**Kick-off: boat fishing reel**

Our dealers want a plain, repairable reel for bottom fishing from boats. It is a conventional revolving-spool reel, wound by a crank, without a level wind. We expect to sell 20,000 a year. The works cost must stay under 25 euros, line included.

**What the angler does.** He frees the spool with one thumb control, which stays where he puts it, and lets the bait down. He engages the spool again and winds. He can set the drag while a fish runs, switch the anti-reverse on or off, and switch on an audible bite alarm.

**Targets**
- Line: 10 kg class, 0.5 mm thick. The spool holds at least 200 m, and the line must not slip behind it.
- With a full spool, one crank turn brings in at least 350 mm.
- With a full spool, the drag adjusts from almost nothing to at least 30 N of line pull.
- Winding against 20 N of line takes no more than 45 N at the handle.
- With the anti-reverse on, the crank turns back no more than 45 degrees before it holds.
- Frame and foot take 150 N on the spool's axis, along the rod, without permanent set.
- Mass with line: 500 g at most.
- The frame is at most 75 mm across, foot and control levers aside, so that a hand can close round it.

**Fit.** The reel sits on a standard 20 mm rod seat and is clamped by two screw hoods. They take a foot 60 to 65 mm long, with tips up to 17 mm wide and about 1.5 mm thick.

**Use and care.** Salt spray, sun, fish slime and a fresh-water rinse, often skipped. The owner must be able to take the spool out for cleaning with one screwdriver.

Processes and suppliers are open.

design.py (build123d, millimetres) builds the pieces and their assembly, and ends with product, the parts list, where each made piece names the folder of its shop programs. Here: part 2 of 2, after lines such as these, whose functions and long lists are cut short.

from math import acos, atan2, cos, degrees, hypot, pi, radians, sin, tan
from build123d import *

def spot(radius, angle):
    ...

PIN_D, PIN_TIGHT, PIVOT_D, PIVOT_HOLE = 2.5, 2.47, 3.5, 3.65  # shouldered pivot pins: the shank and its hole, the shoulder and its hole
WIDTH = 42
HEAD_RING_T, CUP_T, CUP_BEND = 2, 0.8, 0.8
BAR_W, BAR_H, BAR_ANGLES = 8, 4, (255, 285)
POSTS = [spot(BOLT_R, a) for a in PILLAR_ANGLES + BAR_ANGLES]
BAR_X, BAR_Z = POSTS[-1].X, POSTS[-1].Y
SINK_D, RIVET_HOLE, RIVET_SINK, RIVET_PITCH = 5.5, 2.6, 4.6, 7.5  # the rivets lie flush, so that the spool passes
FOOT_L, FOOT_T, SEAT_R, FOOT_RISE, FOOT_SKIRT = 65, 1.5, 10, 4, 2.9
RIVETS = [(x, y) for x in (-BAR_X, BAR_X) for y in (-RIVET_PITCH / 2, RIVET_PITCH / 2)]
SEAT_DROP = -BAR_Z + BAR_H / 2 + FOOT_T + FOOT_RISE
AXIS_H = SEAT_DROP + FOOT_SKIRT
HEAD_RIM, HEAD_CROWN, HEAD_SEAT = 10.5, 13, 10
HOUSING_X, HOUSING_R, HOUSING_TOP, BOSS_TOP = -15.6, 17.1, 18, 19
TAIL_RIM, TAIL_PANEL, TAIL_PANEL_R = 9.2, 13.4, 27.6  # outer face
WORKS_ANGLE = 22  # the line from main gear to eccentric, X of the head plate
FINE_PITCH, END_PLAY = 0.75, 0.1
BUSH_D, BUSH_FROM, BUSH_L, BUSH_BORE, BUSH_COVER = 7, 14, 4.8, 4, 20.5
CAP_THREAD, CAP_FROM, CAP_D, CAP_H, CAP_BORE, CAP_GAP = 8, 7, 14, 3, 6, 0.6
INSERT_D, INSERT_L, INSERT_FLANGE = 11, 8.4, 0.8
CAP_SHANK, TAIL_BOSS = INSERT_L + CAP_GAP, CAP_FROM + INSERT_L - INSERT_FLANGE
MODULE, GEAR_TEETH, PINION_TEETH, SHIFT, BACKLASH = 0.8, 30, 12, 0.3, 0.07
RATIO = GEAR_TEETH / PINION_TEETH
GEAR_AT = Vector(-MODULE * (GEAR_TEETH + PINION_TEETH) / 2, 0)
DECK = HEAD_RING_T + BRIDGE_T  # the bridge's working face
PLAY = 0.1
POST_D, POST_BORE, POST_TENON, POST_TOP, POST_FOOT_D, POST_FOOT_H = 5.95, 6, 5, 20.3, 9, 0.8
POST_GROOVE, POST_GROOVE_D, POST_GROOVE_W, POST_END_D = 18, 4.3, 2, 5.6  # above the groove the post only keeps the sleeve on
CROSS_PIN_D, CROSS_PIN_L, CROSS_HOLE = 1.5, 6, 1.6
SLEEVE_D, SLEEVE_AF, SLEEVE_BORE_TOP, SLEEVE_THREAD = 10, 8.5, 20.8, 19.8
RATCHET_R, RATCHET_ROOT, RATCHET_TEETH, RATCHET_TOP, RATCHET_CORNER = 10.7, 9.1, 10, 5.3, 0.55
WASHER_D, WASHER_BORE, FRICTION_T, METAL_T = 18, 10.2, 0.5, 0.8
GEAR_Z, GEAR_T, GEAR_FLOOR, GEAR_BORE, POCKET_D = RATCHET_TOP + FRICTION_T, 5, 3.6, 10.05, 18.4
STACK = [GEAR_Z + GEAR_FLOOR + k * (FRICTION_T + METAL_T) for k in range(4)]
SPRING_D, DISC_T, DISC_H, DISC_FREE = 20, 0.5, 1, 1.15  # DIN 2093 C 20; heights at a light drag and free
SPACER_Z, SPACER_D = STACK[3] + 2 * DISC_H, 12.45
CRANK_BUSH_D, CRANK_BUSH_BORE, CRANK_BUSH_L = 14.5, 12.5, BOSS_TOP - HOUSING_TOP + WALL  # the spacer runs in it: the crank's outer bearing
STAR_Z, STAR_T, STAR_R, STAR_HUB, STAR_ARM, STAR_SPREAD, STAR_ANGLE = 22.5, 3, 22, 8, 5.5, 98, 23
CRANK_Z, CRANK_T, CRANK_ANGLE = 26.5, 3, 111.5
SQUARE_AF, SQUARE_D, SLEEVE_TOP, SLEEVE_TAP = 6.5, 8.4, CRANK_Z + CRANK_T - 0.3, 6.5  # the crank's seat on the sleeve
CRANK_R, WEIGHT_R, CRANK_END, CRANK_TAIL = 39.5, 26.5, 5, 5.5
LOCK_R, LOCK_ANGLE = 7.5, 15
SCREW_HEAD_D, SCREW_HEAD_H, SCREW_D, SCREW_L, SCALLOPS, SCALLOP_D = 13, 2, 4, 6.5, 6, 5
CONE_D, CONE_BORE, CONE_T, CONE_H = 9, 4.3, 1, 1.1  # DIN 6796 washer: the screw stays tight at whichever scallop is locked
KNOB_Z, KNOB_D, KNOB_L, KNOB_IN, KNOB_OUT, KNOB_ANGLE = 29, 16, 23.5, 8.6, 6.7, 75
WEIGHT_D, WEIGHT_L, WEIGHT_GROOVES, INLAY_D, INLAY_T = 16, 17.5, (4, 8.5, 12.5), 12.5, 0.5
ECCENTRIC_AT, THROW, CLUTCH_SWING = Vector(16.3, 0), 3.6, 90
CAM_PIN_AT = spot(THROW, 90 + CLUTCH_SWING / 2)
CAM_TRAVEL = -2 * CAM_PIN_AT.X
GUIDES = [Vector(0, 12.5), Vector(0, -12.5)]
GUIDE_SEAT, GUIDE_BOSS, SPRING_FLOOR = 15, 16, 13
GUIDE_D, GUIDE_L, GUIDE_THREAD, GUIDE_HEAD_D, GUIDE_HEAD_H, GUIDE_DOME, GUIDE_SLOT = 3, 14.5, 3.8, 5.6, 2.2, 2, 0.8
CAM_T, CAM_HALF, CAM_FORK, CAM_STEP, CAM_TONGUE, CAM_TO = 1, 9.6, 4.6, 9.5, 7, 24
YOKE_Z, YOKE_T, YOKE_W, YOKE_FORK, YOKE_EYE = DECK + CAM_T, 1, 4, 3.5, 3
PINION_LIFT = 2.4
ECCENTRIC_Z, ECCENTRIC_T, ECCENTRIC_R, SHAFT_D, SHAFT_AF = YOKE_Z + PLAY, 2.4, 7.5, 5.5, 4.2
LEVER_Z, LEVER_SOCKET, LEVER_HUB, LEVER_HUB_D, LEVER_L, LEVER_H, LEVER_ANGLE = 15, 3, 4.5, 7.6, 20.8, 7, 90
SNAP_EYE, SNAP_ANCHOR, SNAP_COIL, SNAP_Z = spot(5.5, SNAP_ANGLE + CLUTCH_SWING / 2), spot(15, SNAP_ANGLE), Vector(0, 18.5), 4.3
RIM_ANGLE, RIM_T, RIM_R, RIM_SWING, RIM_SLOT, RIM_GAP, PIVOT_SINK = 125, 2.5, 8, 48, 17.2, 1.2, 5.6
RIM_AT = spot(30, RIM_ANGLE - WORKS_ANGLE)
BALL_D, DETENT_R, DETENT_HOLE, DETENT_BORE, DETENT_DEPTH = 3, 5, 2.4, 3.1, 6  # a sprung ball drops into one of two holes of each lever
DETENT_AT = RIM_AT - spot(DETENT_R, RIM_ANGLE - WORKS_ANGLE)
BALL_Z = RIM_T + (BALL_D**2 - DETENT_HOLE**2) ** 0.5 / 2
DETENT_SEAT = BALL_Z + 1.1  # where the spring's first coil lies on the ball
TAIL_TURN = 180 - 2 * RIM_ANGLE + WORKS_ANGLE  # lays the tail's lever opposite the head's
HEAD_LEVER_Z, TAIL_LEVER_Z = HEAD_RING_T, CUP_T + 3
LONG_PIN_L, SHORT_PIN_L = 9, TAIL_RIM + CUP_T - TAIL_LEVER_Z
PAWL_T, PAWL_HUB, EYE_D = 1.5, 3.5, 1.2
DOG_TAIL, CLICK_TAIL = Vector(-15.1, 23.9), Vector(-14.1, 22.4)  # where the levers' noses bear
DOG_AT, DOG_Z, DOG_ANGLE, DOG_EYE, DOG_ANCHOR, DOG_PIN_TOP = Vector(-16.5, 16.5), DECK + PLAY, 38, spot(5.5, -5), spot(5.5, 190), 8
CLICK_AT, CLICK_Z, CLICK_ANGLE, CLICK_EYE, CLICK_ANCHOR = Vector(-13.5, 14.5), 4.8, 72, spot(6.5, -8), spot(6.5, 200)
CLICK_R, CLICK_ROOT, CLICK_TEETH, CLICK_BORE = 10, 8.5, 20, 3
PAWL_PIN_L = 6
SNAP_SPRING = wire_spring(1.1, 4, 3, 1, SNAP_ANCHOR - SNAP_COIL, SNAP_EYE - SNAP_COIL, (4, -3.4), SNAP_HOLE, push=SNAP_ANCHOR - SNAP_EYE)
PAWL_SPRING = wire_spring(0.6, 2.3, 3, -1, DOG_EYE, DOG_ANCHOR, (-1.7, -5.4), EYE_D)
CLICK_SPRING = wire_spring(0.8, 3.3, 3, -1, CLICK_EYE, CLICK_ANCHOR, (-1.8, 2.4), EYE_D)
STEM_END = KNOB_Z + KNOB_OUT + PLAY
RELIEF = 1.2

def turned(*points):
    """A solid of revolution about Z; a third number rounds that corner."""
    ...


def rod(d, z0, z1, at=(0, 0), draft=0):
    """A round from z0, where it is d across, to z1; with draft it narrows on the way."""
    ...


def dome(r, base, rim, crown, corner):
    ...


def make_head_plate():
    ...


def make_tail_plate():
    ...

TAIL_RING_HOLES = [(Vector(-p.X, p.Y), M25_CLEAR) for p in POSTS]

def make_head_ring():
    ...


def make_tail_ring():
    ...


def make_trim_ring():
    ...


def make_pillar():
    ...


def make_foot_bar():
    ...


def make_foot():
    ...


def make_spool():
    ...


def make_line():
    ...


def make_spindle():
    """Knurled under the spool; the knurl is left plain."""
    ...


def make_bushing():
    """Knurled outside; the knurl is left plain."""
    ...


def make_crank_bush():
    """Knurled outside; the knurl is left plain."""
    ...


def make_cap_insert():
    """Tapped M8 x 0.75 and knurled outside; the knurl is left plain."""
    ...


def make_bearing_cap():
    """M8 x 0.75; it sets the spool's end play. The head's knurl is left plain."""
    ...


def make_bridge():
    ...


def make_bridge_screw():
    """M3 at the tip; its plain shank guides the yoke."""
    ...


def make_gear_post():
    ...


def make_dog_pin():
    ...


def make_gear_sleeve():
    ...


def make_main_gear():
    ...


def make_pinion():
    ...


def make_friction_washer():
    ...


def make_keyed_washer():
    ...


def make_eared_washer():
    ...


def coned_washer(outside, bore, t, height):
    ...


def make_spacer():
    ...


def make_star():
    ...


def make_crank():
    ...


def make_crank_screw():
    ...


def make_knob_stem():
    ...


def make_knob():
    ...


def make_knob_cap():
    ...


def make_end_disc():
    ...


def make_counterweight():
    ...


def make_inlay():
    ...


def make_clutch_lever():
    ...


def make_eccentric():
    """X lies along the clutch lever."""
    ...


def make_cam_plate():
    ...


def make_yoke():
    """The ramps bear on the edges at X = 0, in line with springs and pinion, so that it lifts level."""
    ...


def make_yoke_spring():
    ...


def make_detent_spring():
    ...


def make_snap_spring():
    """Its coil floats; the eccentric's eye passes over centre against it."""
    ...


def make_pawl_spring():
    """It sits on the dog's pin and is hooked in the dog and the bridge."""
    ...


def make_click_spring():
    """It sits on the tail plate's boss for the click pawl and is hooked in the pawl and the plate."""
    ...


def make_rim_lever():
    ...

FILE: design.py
def pawl(pivot, tail, eye, wheel, angle, nose):
    """A pawl about its pivot; the nose is given as (out from the wheel's centre, along the tangent) at that angle."""
    with BuildPart() as body:
        with BuildSketch() as outline:
            Polygon(*[wheel - pivot + Vector(p).rotate(Axis.Z, angle) for p in nose], align=None)
            fillet(outline.vertices(), 0.55)
            Circle(PAWL_HUB)
            SlotCenterPoint((tail - pivot) / 2, tail - pivot, 3)
            SlotCenterPoint(eye / 2, eye, 4)
            Circle(PIVOT_HOLE / 2, mode=Mode.SUBTRACT)
            with Locations(eye):
                Circle(EYE_D / 2, mode=Mode.SUBTRACT)
        extrude(amount=PAWL_T)
    return body.part


def make_dog():
    return pawl(DOG_AT, DOG_TAIL, DOG_EYE, GEAR_AT, DOG_ANGLE, [(RATCHET_ROOT + 0.15, -0.1), (11.8, 0.2), (13, 12.5), (9.8, 12.5)])


def make_click_pawl():
    return pawl(CLICK_AT, CLICK_TAIL, CLICK_EYE, Vector(), CLICK_ANGLE, [(CLICK_ROOT - 0.1, 0), (10.6, -2), (13, -2), (12, 17), (8.5, 17), (10.5, 5), (10.5, 1.9)])


def make_click_wheel():
    with BuildPart() as wheel:
        with BuildSketch() as outline:
            Polygon(*[spot(CLICK_R if k % 2 else CLICK_ROOT, 180 / CLICK_TEETH * k) for k in range(2 * CLICK_TEETH)], align=None)
            fillet(outline.vertices(), 0.4)
            Circle(CLICK_BORE / 2, mode=Mode.SUBTRACT)
        extrude(amount=PAWL_T)
    return wheel.part


def pivot_pin(head, shoulder, length):
    """A pin's profile: its shoulder seats on the plate's boss, and so sets the end play."""
    return [*head, (PIVOT_D / 2, shoulder), (PIN_D / 2, shoulder), (PIN_D / 2, length - 0.3), (PIN_D / 2 - 0.25, length), (0, length)]


SUNK_HEAD = [(0, 0.05), (2.5, 0.05), (2.5, 0.25), (PIVOT_D / 2, 1)]

LONG_PIN, SHORT_PIN = [pivot_pin(SUNK_HEAD, RIM_T + PLAY, length) for length in (LONG_PIN_L, SHORT_PIN_L)]
PAWL_PIN = pivot_pin([(0, -1), (2.6, -1), (2.8, -0.8), (2.8, 0), (PIVOT_D / 2, 0)], PAWL_T + 2 * PLAY, PAWL_PIN_L)


def make_long_pin():
    """Knurled where it sits in the head plate; the knurl is left plain."""
    return turned(*LONG_PIN)


def make_short_pin():
    """Knurled where it sits in the tail plate; the knurl is left plain."""
    return turned(*SHORT_PIN)


def make_pawl_pin():
    """Knurled where it sits in the tail plate; the knurl is left plain."""
    return turned(*PAWL_PIN)


def slotted_screw(length, head_h=1.8, d=2.5, head_d=4.5):
    with BuildPart() as screw:
        add([dome(head_d / 2, 0, head_h - 0.9, head_h, 0.3), rod(d, 0, -length)])
        with Locations((0, 0, head_h)):
            Box(head_d, 0.6, 1.8, mode=Mode.SUBTRACT)
    return screw.part


def make_ring_screw():
    with BuildPart() as screw:
        add(turned((0, 0), (2.35, 0), (2.35, -0.4), (1.25, -1.5), (1.25, -8), (0, -8)))
        Box(SINK_D, 0.6, 1.2, mode=Mode.SUBTRACT)
    return screw.part


def make_cap_washer():
    """Three waves in strip of 0.15, at its working height."""
    wave = (CAP_GAP - 0.15) / 2
    rims = [Edge.make_spline([spot(d / 2, a) + (0, 0, wave * (1 + cos(radians(3 * a)))) for a in range(0, 360, 10)], periodic=True) for d in (8.2, 14)]
    with BuildPart() as spring:
        extrude(Face.make_surface_from_curves(*rims), amount=0.15, dir=(0, 0, 1))
    return spring.part


def make_rivet():
    grip = BAR_H + FOOT_T
    return turned((0, 0), (RIVET_SINK / 2, 0), (1.25, 1.25 - RIVET_SINK / 2), (1.25, -grip), (2, -grip), (2, -grip - 1, 0.9), (0, -grip - 1))


def dowel(d, length):
    return turned((0, 0), (0.4 * d, 0), (d / 2, d / 10), (d / 2, length - d / 10), (0.4 * d, length), (0, length))


def level(z, at=Vector(), angle=0):
    return Pos(at.X, at.Y, z) * Rot(0, 0, angle)


if __name__ == "__main__":
    reel = Pos(0, 0, AXIS_H) * Rot(90, 0, 0)
    head, tail = reel * Pos(0, 0, WIDTH / 2), reel * Rot(0, 180, 0) * Pos(0, 0, WIDTH / 2)
    works, clicker = head * Rot(0, 0, WORKS_ANGLE), tail * Rot(0, 0, TAIL_TURN)
    gear, sleeve = works * Pos(GEAR_AT), works * level(0, GEAR_AT, CRANK_ANGLE - WORKS_ANGLE)
    arm = sleeve * Pos(0, 0, CRANK_Z + CRANK_T)
    knob = arm * level(KNOB_Z, Vector(CRANK_R, 0), KNOB_ANGLE - CRANK_ANGLE)
    spool_turn = Rot(0, 0, WORKS_ANGLE + 180 / PINION_TEETH)
    thrown = RIM_ANGLE - WORKS_ANGLE + RIM_SWING
    sides = ((works, HEAD_LEVER_Z), (clicker, TAIL_LEVER_Z))
    snap = works * level(SNAP_Z, ECCENTRIC_AT + SNAP_COIL)
    dog_spring, click_spring = works * level(DOG_Z + PAWL_T + 0.45, DOG_AT), clicker * level(CLICK_Z + PAWL_T + 0.55, CLICK_AT)
    pillar, foot_bar, rivet, rim_lever, knob_cap = make_pillar(), make_foot_bar(), make_rivet(), make_rim_lever(), make_knob_cap()
    frame_screw, ring_screw, bridge_screw = slotted_screw(16), make_ring_screw(), make_bridge_screw()
    friction, keyed, disc_spring = make_friction_washer(), make_keyed_washer(), coned_washer(SPRING_D, WASHER_BORE, DISC_T, DISC_H)
    yoke_spring, detent_spring, ball = make_yoke_spring(), make_detent_spring(), Sphere(BALL_D / 2)
    assembly = Compound(children=[
        head * make_head_ring(),  # Head ring-1
        tail * make_tail_ring(),  # Tail ring-1
        reel * Pos(0, 0, -WIDTH / 2 - TAIL_RIM - CUP_T) * make_trim_ring(),  # Trim ring-1
        *[reel * Pos(at) * pillar for at in POSTS[:4]],  # Pillar
        *[reel * Pos(at) * foot_bar for at in POSTS[4:]],  # Foot bar
        Pos(0, 0, AXIS_H - SEAT_DROP) * make_foot(),  # Foot-1
        *[Pos(*at, AXIS_H + BAR_Z + BAR_H / 2) * rivet for at in RIVETS],  # Rivet
        *[head * level(HEAD_RING_T, at) * ring_screw for at in POSTS[2:]],  # Ring screw
        *[head * level(HEAD_SEAT, at, 70) * frame_screw for at in POSTS[:2]],  # Frame screw
        *[tail * level(TAIL_RIM + CUP_T, at) * frame_screw for at, _ in TAIL_RING_HOLES],  # Frame screw
        works * make_head_plate(),  # Head plate-1
        clicker * make_tail_plate(),  # Tail plate-1
        works * level(BUSH_FROM) * make_bushing(),  # Bushing-1
        gear * level(BOSS_TOP - CRANK_BUSH_L) * make_crank_bush(),  # Crank bush-1
        tail * level(CAP_FROM) * make_bearing_cap(),  # Bearing cap-1
        tail * level(CAP_FROM) * make_cap_insert(),  # Cap insert-1
        tail * level(CAP_FROM + INSERT_L) * make_cap_washer(),  # Cap washer-1
        reel * make_spool(),  # Spool-1
        reel * make_line(),  # Line-1
        reel * spool_turn * make_spindle(),  # Spindle-1
        clicker * level(CLICK_Z, angle=CLICK_ANGLE) * make_click_wheel(),  # Click wheel-1
        works * level(HEAD_RING_T) * make_bridge(),  # Bridge-1
        *[works * level(GUIDE_SEAT, at, 10) * bridge_screw for at in GUIDES],  # Bridge screw
        gear * make_gear_post(),  # Gear post-1
        sleeve * make_gear_sleeve(),  # Gear sleeve-1
        sleeve * Pos(POST_BORE / 2, CROSS_PIN_L / 2, POST_GROOVE) * Rot(90, 0, 0) * dowel(CROSS_PIN_D, CROSS_PIN_L),  # Cross pin-1
        gear * level(GEAR_Z) * make_main_gear(),  # Main gear-1
        *[gear * level(z) * friction for z in (RATCHET_TOP, *STACK[:3])],  # Friction washer
        *[sleeve * level(z + FRICTION_T) * keyed for z in (STACK[0], STACK[2])],  # Keyed washer
        gear * level(STACK[1] + FRICTION_T) * make_eared_washer(),  # Eared washer-1
        *[gear * level(STACK[3] + DISC_H) * Rot(flip, 0, 0) * disc_spring for flip in (180, 0)],  # Disc spring
        gear * level(SPACER_Z) * make_spacer(),  # Spacer-1
        gear * level(STAR_Z, angle=STAR_ANGLE - WORKS_ANGLE) * make_star(),  # Star-1
        sleeve * level(CRANK_Z) * make_crank(),  # Crank-1
        arm * coned_washer(CONE_D, CONE_BORE, CONE_T, CONE_H),  # Crank washer-1
        arm * level(CONE_H, angle=LOCK_ANGLE) * make_crank_screw(),  # Crank screw-1
        arm * Pos(spot(LOCK_R, LOCK_ANGLE)) * slotted_screw(3, 2.6),  # Lock screw-1
        arm * Pos(CRANK_R, 0) * make_knob_stem(),  # Knob stem-1
        knob * make_knob(),  # Knob-1
        *[knob * Rot(0, way, 0) * level(KNOB_L / 2) * knob_cap for way in (90, -90)],  # Knob cap
        arm * Pos(CRANK_R, 0, STEM_END) * make_end_disc(),  # End disc-1
        arm * Pos(-WEIGHT_R, 0) * make_counterweight(),  # Counterweight-1
        arm * Pos(-WEIGHT_R, 0, WEIGHT_L - INLAY_T) * make_inlay(),  # Inlay-1
        head * spool_turn * make_pinion(),  # Pinion-1
        works * level(YOKE_Z) * make_yoke(),  # Yoke-1
        *[works * level(YOKE_Z + YOKE_T, at) * yoke_spring for at in GUIDES],  # Yoke spring
        works * level(DECK) * make_cam_plate(),  # Cam plate-1
        works * level(ECCENTRIC_Z, ECCENTRIC_AT, LEVER_ANGLE - WORKS_ANGLE) * make_eccentric(),  # Eccentric-1
        snap * make_snap_spring(),  # Snap spring-1
        works * level(LEVER_Z, ECCENTRIC_AT, LEVER_ANGLE - WORKS_ANGLE) * make_clutch_lever(),  # Clutch lever-1
        works * level(LEVER_Z + LEVER_HUB, ECCENTRIC_AT) * slotted_screw(6),  # Lever screw-1
        *[side * level(z, RIM_AT, thrown) * rim_lever for side, z in sides],  # Rim lever
        *[side * level(z + BALL_Z, DETENT_AT) * ball for side, z in sides],  # Detent ball
        *[side * level(z + DETENT_SEAT, DETENT_AT) * detent_spring for side, z in sides],  # Detent spring
        works * level(HEAD_LEVER_Z, RIM_AT) * make_long_pin(),  # Long pin-1
        clicker * level(TAIL_LEVER_Z, RIM_AT) * make_short_pin(),  # Short pin-1
        works * level(DOG_Z, DOG_AT) * make_dog(),  # Dog-1
        works * Pos(DOG_AT) * make_dog_pin(),  # Dog pin-1
        dog_spring * make_pawl_spring(),  # Pawl spring-1
        clicker * level(CLICK_Z, CLICK_AT) * make_click_pawl(),  # Click pawl-1
        clicker * level(CLICK_Z - PLAY, CLICK_AT) * make_pawl_pin(),  # Pawl pin-1
        click_spring * make_click_spring(),  # Click spring-1
    ])

    OUT, IN, UP = [0, -1, 0], [0, 1, 0], [0, 0, 1]
    along = list(spot(1, WORKS_ANGLE).rotate(Axis.X, 90))
    across = list(spot(1, WORKS_ANGLE + 90).rotate(Axis.X, 90))

    def point(frame, at=Vector(), z=0):
        return list((frame * level(z, at)).position)

    def made(name, material, finish, **more):
        return {name: {"folder": name.lower().replace(" ", "_"), "material": material, "finish": finish, **more}}

    def thread(male, d, pitch, z0, z1):
        return {"male": male, "d": d, "pitch": pitch, "from": [0, 0, z0], "to": [0, 0, z1]}

    def screw(name, head, length):
        return {name: {"bought": f"slotted screw M2.5x{length}, {head}, A2, locking patch", "material": "stainless steel 304", "finish": "stainless steel",
                       "threads": [thread(True, 2.5, 0.45, 0, -length)]}}

    def hinge(name, on, at, axis=OUT, **more):
        return {"name": name, "type": "hinge", "on": on, "moves": name, "at": at, "axis": axis, **more}

    def hooked(copy, place, spring, *bodies):
        lower, upper = [[body, point(place, tip, tip.Z)] for body, (tip, *_) in zip(bodies, spring["legs"])]
        return {"copy": copy, "from": lower, "to": upper}

    def put(way, *copies, travel=50):
        return {"put": list(copies), "from": way, "travel": travel}

    def each(way, *copies):
        return [put(way, copy) for copy in copies]

    def copies(name, first, last):
        return [f"{name}-{k}" for k in range(first, last + 1)]

    SHEET, BAR, STEEL, NYLON, HARD, WIRE = "brass C260", "brass C360", "stainless steel 304", "PA6-GF30", "stainless steel 420", "stainless spring steel 301"
    BRONZE, FILLISTER = "phosphor bronze", "fillister head 4.5 x 1.8"
    balls = ("reverse ball", "click ball")
    squeeze, star_off = 2 * (DISC_T - DISC_H), 360 * (CRANK_Z - STAR_Z - STAR_T) / FINE_PITCH
    product = {
        "name": "Conventional boat fishing reel",
        "yearly": 20000,
        "pieces": {
            **made("Head ring", SHEET, "chrome"), **made("Tail ring", SHEET, "chrome"), **made("Trim ring", SHEET, "chrome"),
            **made("Pillar", BAR, "chrome"), **made("Foot bar", BAR, "chrome"), **made("Foot", SHEET, "chrome"),
            **made("Head plate", NYLON, "black plastic"),
            **made("Tail plate", NYLON, "black plastic"), **made("Cap insert", BAR, "nickel", threads=[thread(False, CAP_THREAD, FINE_PITCH, 0, INSERT_L)]),
            **made("Bushing", BRONZE, "bronze"), **made("Crank bush", BRONZE, "bronze"),
            **made("Bearing cap", BRONZE, "nickel", threads=[thread(True, CAP_THREAD, FINE_PITCH, 0, CAP_SHANK - RELIEF)]),
            **made("Spool", NYLON, "black plastic"), **made("Spindle", HARD, "stainless steel"),
            **made("Click wheel", STEEL, "stainless steel"), **made("Bridge", SHEET, "brass"), **made("Gear post", STEEL, "stainless steel", set=True),
            **made("Bridge screw", STEEL, "stainless steel", threads=[thread(True, GUIDE_D, 0.5, -GUIDE_L, GUIDE_THREAD - GUIDE_L)]),
            **made("Gear sleeve", BAR, "brass", threads=[thread(True, SLEEVE_D, FINE_PITCH, SLEEVE_THREAD, CRANK_Z),
                                                         thread(False, SCREW_D, 0.7, SLEEVE_TOP - SLEEVE_TAP, SLEEVE_TOP)]),
            **made("Main gear", BRONZE, "bronze"), **made("Pinion", HARD, "stainless steel"),
            **made("Friction washer", "leather", "brown leather"), **made("Keyed washer", STEEL, "stainless steel"),
            **made("Eared washer", STEEL, "stainless steel"), **made("Spacer", BAR, "chrome"),
            **made("Star", SHEET, "chrome", threads=[thread(False, SLEEVE_D, FINE_PITCH, 0, STAR_T)]), **made("Crank", SHEET, "chrome"),
            **made("Crank screw", SHEET, "chrome", threads=[thread(True, SCREW_D, 0.7, -SCREW_L, -0.7)]),
            **made("Knob stem", SHEET, "chrome", set=True), **made("Knob", "ASA", "black plastic"), **made("Knob cap", "ASA", "black plastic"),
            **made("End disc", SHEET, "chrome"), **made("Counterweight", SHEET, "chrome", set=True), **made("Inlay", "PET", "#30352f plastic"),
            **made("Yoke", SHEET, "brass"), **made("Yoke spring", WIRE, "stainless steel"), **made("Cam plate", HARD, "stainless steel"),
            **made("Eccentric", BAR, "brass"), **made("Snap spring", WIRE, "stainless steel"), **made("Clutch lever", "zinc", "chrome"),
            **made("Rim lever", SHEET, "chrome"), **made("Dog", HARD, "stainless steel"), **made("Click pawl", HARD, "stainless steel"),
            **made("Pawl pin", STEEL, "stainless steel"), **made("Long pin", STEEL, "stainless steel"), **made("Short pin", STEEL, "stainless steel"),
            **made("Dog pin", STEEL, "stainless steel", set=True), **made("Pawl spring", WIRE, "stainless steel"),
            **made("Click spring", WIRE, "stainless steel"), **made("Detent spring", WIRE, "stainless steel"),
            **screw("Frame screw", FILLISTER, 16), **screw("Lever screw", FILLISTER, 6), **screw("Lock screw", "fillister head 4.5 x 2.6", 3),
            **screw("Ring screw", "countersunk head ISO 2009", 8),
            "Rivet": {"bought": "solid countersunk rivet 2.5 x 8, brass", "material": SHEET, "finish": "nickel", "set": True},
            "Cross pin": {"bought": "ISO2338 1.5x6", "material": STEEL},
            "Detent ball": {"bought": "BALL 3", "material": HARD, "finish": "stainless steel"},
            "Crank washer": {"bought": "conical spring washer DIN 6796, 4.3 x 9 x 1, for M4, stainless", "material": WIRE, "finish": "stainless steel"},
            "Cap washer": {"bought": "wave spring washer 8 x 14 x 0.15, for 8 mm shaft, 25 N", "material": WIRE, "finish": "stainless steel", "flexible": True},
            "Disc spring": {"bought": "disc spring DIN 2093 C, 20 x 10.2 x 0.5, 254 N, stainless", "material": WIRE, "finish": "stainless steel", "flexible": True},
            "Line": {"bought": "braided polyester fishing line 0.5 mm, 150 m", "material": "polyester cord", "finish": "#8a4e36 cord", "grams": 35},
        },
        "bodies": {
            "frame": ["Head ring-1"],
            "crank": ["Gear sleeve-1", "Cross pin-1", *copies("Friction washer", 1, 4), *copies("Keyed washer", 1, 2), *copies("Disc spring", 1, 2),
                      "Crank-1", "Crank washer-1", "Crank screw-1", "Lock screw-1", "Knob stem-1", "End disc-1", "Counterweight-1", "Inlay-1"],
            "gear": ["Main gear-1", "Eared washer-1"],
            "star": ["Star-1"], "spacer": ["Spacer-1"], "knob": ["Knob-1", "Knob cap-1", "Knob cap-2"],
            "spool": ["Spindle-1", "Spool-1", "Line-1", "Click wheel-1"], "pinion": ["Pinion-1"], "yoke": ["Yoke-1"], "cam": ["Cam plate-1"],
            "clutch": ["Eccentric-1", "Clutch lever-1", "Lever screw-1"],
            "reverse lever": ["Rim lever-1"], "dog": ["Dog-1"], "click lever": ["Rim lever-2"], "click": ["Click pawl-1"],
            "reverse ball": ["Detent ball-1"], "click ball": ["Detent ball-2"],
        },
        "joins": [
            ["Gear post-1", "Bridge-1", "stake"], ["Knob stem-1", "Crank-1", "stake"], ["Knob stem-1", "End disc-1", "stake"],
            ["Counterweight-1", "Crank-1", "stake"], ["Inlay-1", "Counterweight-1", "glue"], ["Knob cap-1", "Knob-1", "glue"], ["Knob cap-2", "Knob-1", "glue"],
            ["Spool-1", "Spindle-1", "overmould"], ["Line-1", "Spool-1", "linked"], ["Click wheel-1", "Spindle-1", "press"],
            ["Bushing-1", "Head plate-1", "press"], ["Long pin-1", "Head plate-1", "press"], ["Crank bush-1", "Head plate-1", "press"],
            ["Dog pin-1", "Bridge-1", "stake"], ["Short pin-1", "Tail plate-1", "press"], ["Short pin-1", "Trim ring-1", "press"],
            ["Pawl pin-1", "Tail plate-1", "press"], ["Cap insert-1", "Tail plate-1", "press"], *[[rivet, "Foot-1", "stake"] for rivet in copies("Rivet", 1, 4)],
        ],

        "joints": [
            # Winding turns gear and crank as one; when the drag slips, they turn against each other
            hinge("wind", "frame", point(gear, z=GEAR_Z + GEAR_FLOOR / 2), IN, moves="gear"),
            hinge("drag", "gear", point(gear, z=GEAR_Z + GEAR_FLOOR / 2), IN, moves="crank", holds_by=["Friction washer-2", "Main gear-1"]),
            hinge("knob", "crank", point(knob)),
            {"name": "star", "type": "screw", "on": "crank", "moves": "star", "at": point(gear, z=STAR_Z), "axis": OUT, "pitch": FINE_PITCH,
             "range": [360 * squeeze / FINE_PITCH, star_off], "holds_by": ["Star-1", "Spacer-1"]},
            {"name": "spacer", "type": "slide", "on": "crank", "moves": "spacer", "at": point(gear, z=SPACER_Z), "axis": OUT, "range": [squeeze, 2 * (DISC_FREE - DISC_H)]},
            hinge("spool", "frame", point(reel)),
            hinge("clutch", "frame", point(works, ECCENTRIC_AT, 10), IN, range=[0, CLUTCH_SWING], holds_by=["Snap spring-1", "Eccentric-1"]),
            {"name": "cam", "type": "slide", "on": "frame", "moves": "cam", "at": point(works, ECCENTRIC_AT, DECK), "axis": along, "range": [0, CAM_TRAVEL]},
            {"name": "yoke", "type": "slide", "on": "frame", "moves": "yoke", "at": point(works, z=YOKE_Z), "axis": OUT, "range": [0, PINION_LIFT]},
            hinge("pinion", "yoke", point(works, z=YOKE_Z)),  # it runs on the spindle's journal, and the yoke only shifts it
            hinge("reverse lever", "frame", point(works, RIM_AT, DECK), IN, range=[0, 2 * RIM_SWING], holds_by=["Detent ball-1", "Rim lever-1"]),
            hinge("dog", "frame", point(works, DOG_AT, DOG_Z), range=[0, 12]),
            hinge("click lever", "frame", point(clicker, RIM_AT, TAIL_LEVER_Z), range=[0, 2 * RIM_SWING], holds_by=["Detent ball-2", "Rim lever-2"]),
            hinge("click", "frame", point(clicker, CLICK_AT, CLICK_Z), IN, range=[0, 10]),
            *[{"name": name, "type": "slide", "on": "frame", "moves": name, "at": point(side, DETENT_AT, z + BALL_Z), "axis": way, "range": [0, RIM_T + BALL_D / 2 - BALL_Z]}
              for name, (side, z), way in zip(balls, sides, (OUT, IN))],
        ],
        "stops": [
            {"joint": "star", "at": star_off, "between": ["Star-1", "Crank-1"]},
            *[{"joint": "clutch", "at": end, "between": ["Eccentric-1", "Bridge-1"]} for end in (0, CLUTCH_SWING)],
            *[{"joint": joint, "at": end, "between": pair} for end in (0, 2 * RIM_SWING)
              for joint, pair in (("reverse lever", ["Rim lever-1", "Head plate-1"]), ("click lever", ["Rim lever-2", "Tail plate-1"]))],
        ],
        "loops": [{"between": ["cam", "clutch"], "type": "slot", "at": point(works, ECCENTRIC_AT + CAM_PIN_AT, DECK + CAM_T / 2), "axis": OUT, "along": across}],
        "couples": [{"follows": "pinion", "drive": "wind", "ratio": RATIO, "between": ["Pinion-1", "Main gear-1"]}],
        "followers": [
            {"joint": "spool", "between": ["Spindle-1", "Pinion-1"], "pushed": True},
            {"joint": "yoke", "between": ["Yoke-1", "Cam plate-1"], "toward": -1},
            {"joint": "spacer", "between": ["Spacer-1", "Star-1"], "pushed": True},  # the disc springs bring it back
            {"joint": "dog", "between": ["Dog-1", "Gear sleeve-1", "Rim lever-1"], "toward": -1},
            {"joint": "click", "between": ["Click pawl-1", "Click wheel-1", "Rim lever-2"], "toward": -1},
            *[{"joint": name, "between": [f"Detent ball-{k}", f"Rim lever-{k}"], "toward": -1} for k, name in enumerate(balls, 1)],
        ],
        "bends": [["Disc spring-2", "Spacer-1"]],  # both discs share the squeeze
        "springs": [
            *[{"copy": f"Yoke spring-{k + 1}", "from": ["yoke", point(works, at, YOKE_Z + YOKE_T)], "to": ["frame", point(works, at, SPRING_FLOOR)]} for k, at in enumerate(GUIDES)],
            *[{"copy": f"Detent spring-{k}", "from": [name, point(side, DETENT_AT, z + DETENT_SEAT)], "to": ["frame", point(side, DETENT_AT, z + RIM_T + DETENT_DEPTH)]}
              for k, (name, (side, z)) in enumerate(zip(balls, sides), 1)],
            hooked("Snap spring-1", snap, SNAP_SPRING, "frame", "clutch"), hooked("Pawl spring-1", dog_spring, PAWL_SPRING, "dog", "frame"),
            hooked("Click spring-1", click_spring, CLICK_SPRING, "click", "frame"),
        ],
        "order": [
            {"put": ["Foot-1"]}, put(UP, "Foot bar-1", "Foot bar-2"), put(UP, *copies("Rivet", 1, 4)),
            put(IN, "Tail ring-1"),
            {"group": "tail", "steps": [
                {"put": ["Tail plate-1"]}, *each(IN, "Cap insert-1", "Cap washer-1", "Bearing cap-1", "Trim ring-1"),
                *each(OUT, "Click spring-1", "Click pawl-1", "Pawl pin-1", "Detent spring-2", "Detent ball-2", "Rim lever-2", "Short pin-1")]},
            put(IN, "@tail"), put(IN, *copies("Frame screw", 7, 8)), put(OUT, *copies("Pillar", 1, 4)), put(IN, *copies("Frame screw", 3, 6)),
            put(OUT, "Head ring-1"), put(OUT, *copies("Ring screw", 1, 4)),
            {"group": "spool", "steps": [{"put": ["Spindle-1"]}, put(OUT, "Spool-1", travel=70), put(IN, "Click wheel-1")]},
            put(OUT, "@spool", travel=70),
            # The head plate lies open side up, and the two bridge screws stand in it as guides; they are tightened once the bridge is on
            {"group": "head", "steps": [
                {"put": ["Head plate-1"]}, put(OUT, "Crank bush-1"),
                *each(IN, "Bushing-1", "Detent spring-1", "Detent ball-1", "Rim lever-1", "Long pin-1", "Snap spring-1", "Eccentric-1"),
                *each(OUT, "Clutch lever-1", "Lever screw-1"), put(OUT, "Bridge screw-1", "Bridge screw-2"), put(IN, "Yoke spring-1", "Yoke spring-2"),
                {"group": "yoke", "steps": [{"put": ["Pinion-1"]}, put(along, "Yoke-1")]}, *each(IN, "@yoke", "Cam plate-1"),
                {"group": "bridge", "steps": [
                    {"put": ["Bridge-1"]}, *each(OUT, "Gear post-1", "Dog-1", "Pawl spring-1", "Dog pin-1", "Gear sleeve-1"), put(list(sleeve.y_axis.direction), "Cross pin-1"),
                    *each(OUT, "Friction washer-1", "Main gear-1", "Friction washer-2", "Keyed washer-1", "Friction washer-3", "Eared washer-1",
                          "Friction washer-4", "Keyed washer-2", "Disc spring-1", "Disc spring-2", "Spacer-1")]},
                put(IN, "@bridge")]},
            put(OUT, "@head"), put(OUT, "Frame screw-1", "Frame screw-2"),
            {"group": "crank", "steps": [
                {"put": ["Crank-1"]}, *each(OUT, "Counterweight-1", "Inlay-1", "Knob stem-1", "Knob-1", "End disc-1"),
                put(list(knob.x_axis.direction), "Knob cap-1"), put(list(-knob.x_axis.direction), "Knob cap-2")]},
            *each(OUT, "Star-1", "@crank", "Crank washer-1", "Crank screw-1", "Lock screw-1"), {"put": ["Line-1"], "in_place": "wound"},
        ],
        "show": [
            {"move": {"wind": 720}, "seconds": 2, "steady": True},
            {"move": {"wind": 360, "drag": 360}, "seconds": 1.2, "steady": True},  # a fish takes line while the dog holds the crank
            {"move": {"click lever": 2 * RIM_SWING, "reverse lever": 2 * RIM_SWING}, "seconds": 0.7}, {"move": {"clutch": CLUTCH_SWING}, "seconds": 0.6},
            {"move": {"wind": 720}, "seconds": 1}, {"move": {"clutch": 0}, "seconds": 0.6}, {"move": {"click lever": 0, "reverse lever": 0}, "seconds": 0.7},
        ],
        "spec": {
            "grams": 400,
            "work": [{"drive": "wind", "by": "hand", "out": "pinion", "travel": 360 * RATIO, "newtons": 20 * 25},  # 20 N of line on a fill of 50
                     {"drive": "clutch", "by": "finger", "out": "yoke", "travel": PINION_LIFT},
                     {"drive": "star", "by": "finger", "out": "spacer", "travel": -squeeze, "newtons": 254}],
            "loads": [{"on": "Spool-1", "newtons": 150, "way": [1, 0, 0]}, {"on": "Knob-1", "newtons": 100, "way": list(arm.x_axis.direction)},
                      {"joint": "wind", "newton_metres": 2.2},  # full drag, against the dog
                      {"joint": "clutch", "newtons": 40}, {"joint": "reverse lever", "newtons": 50}, {"joint": "click lever", "newtons": 50}],
        },
        "stands": False,
        "mounted": ["Foot-1"],
    }
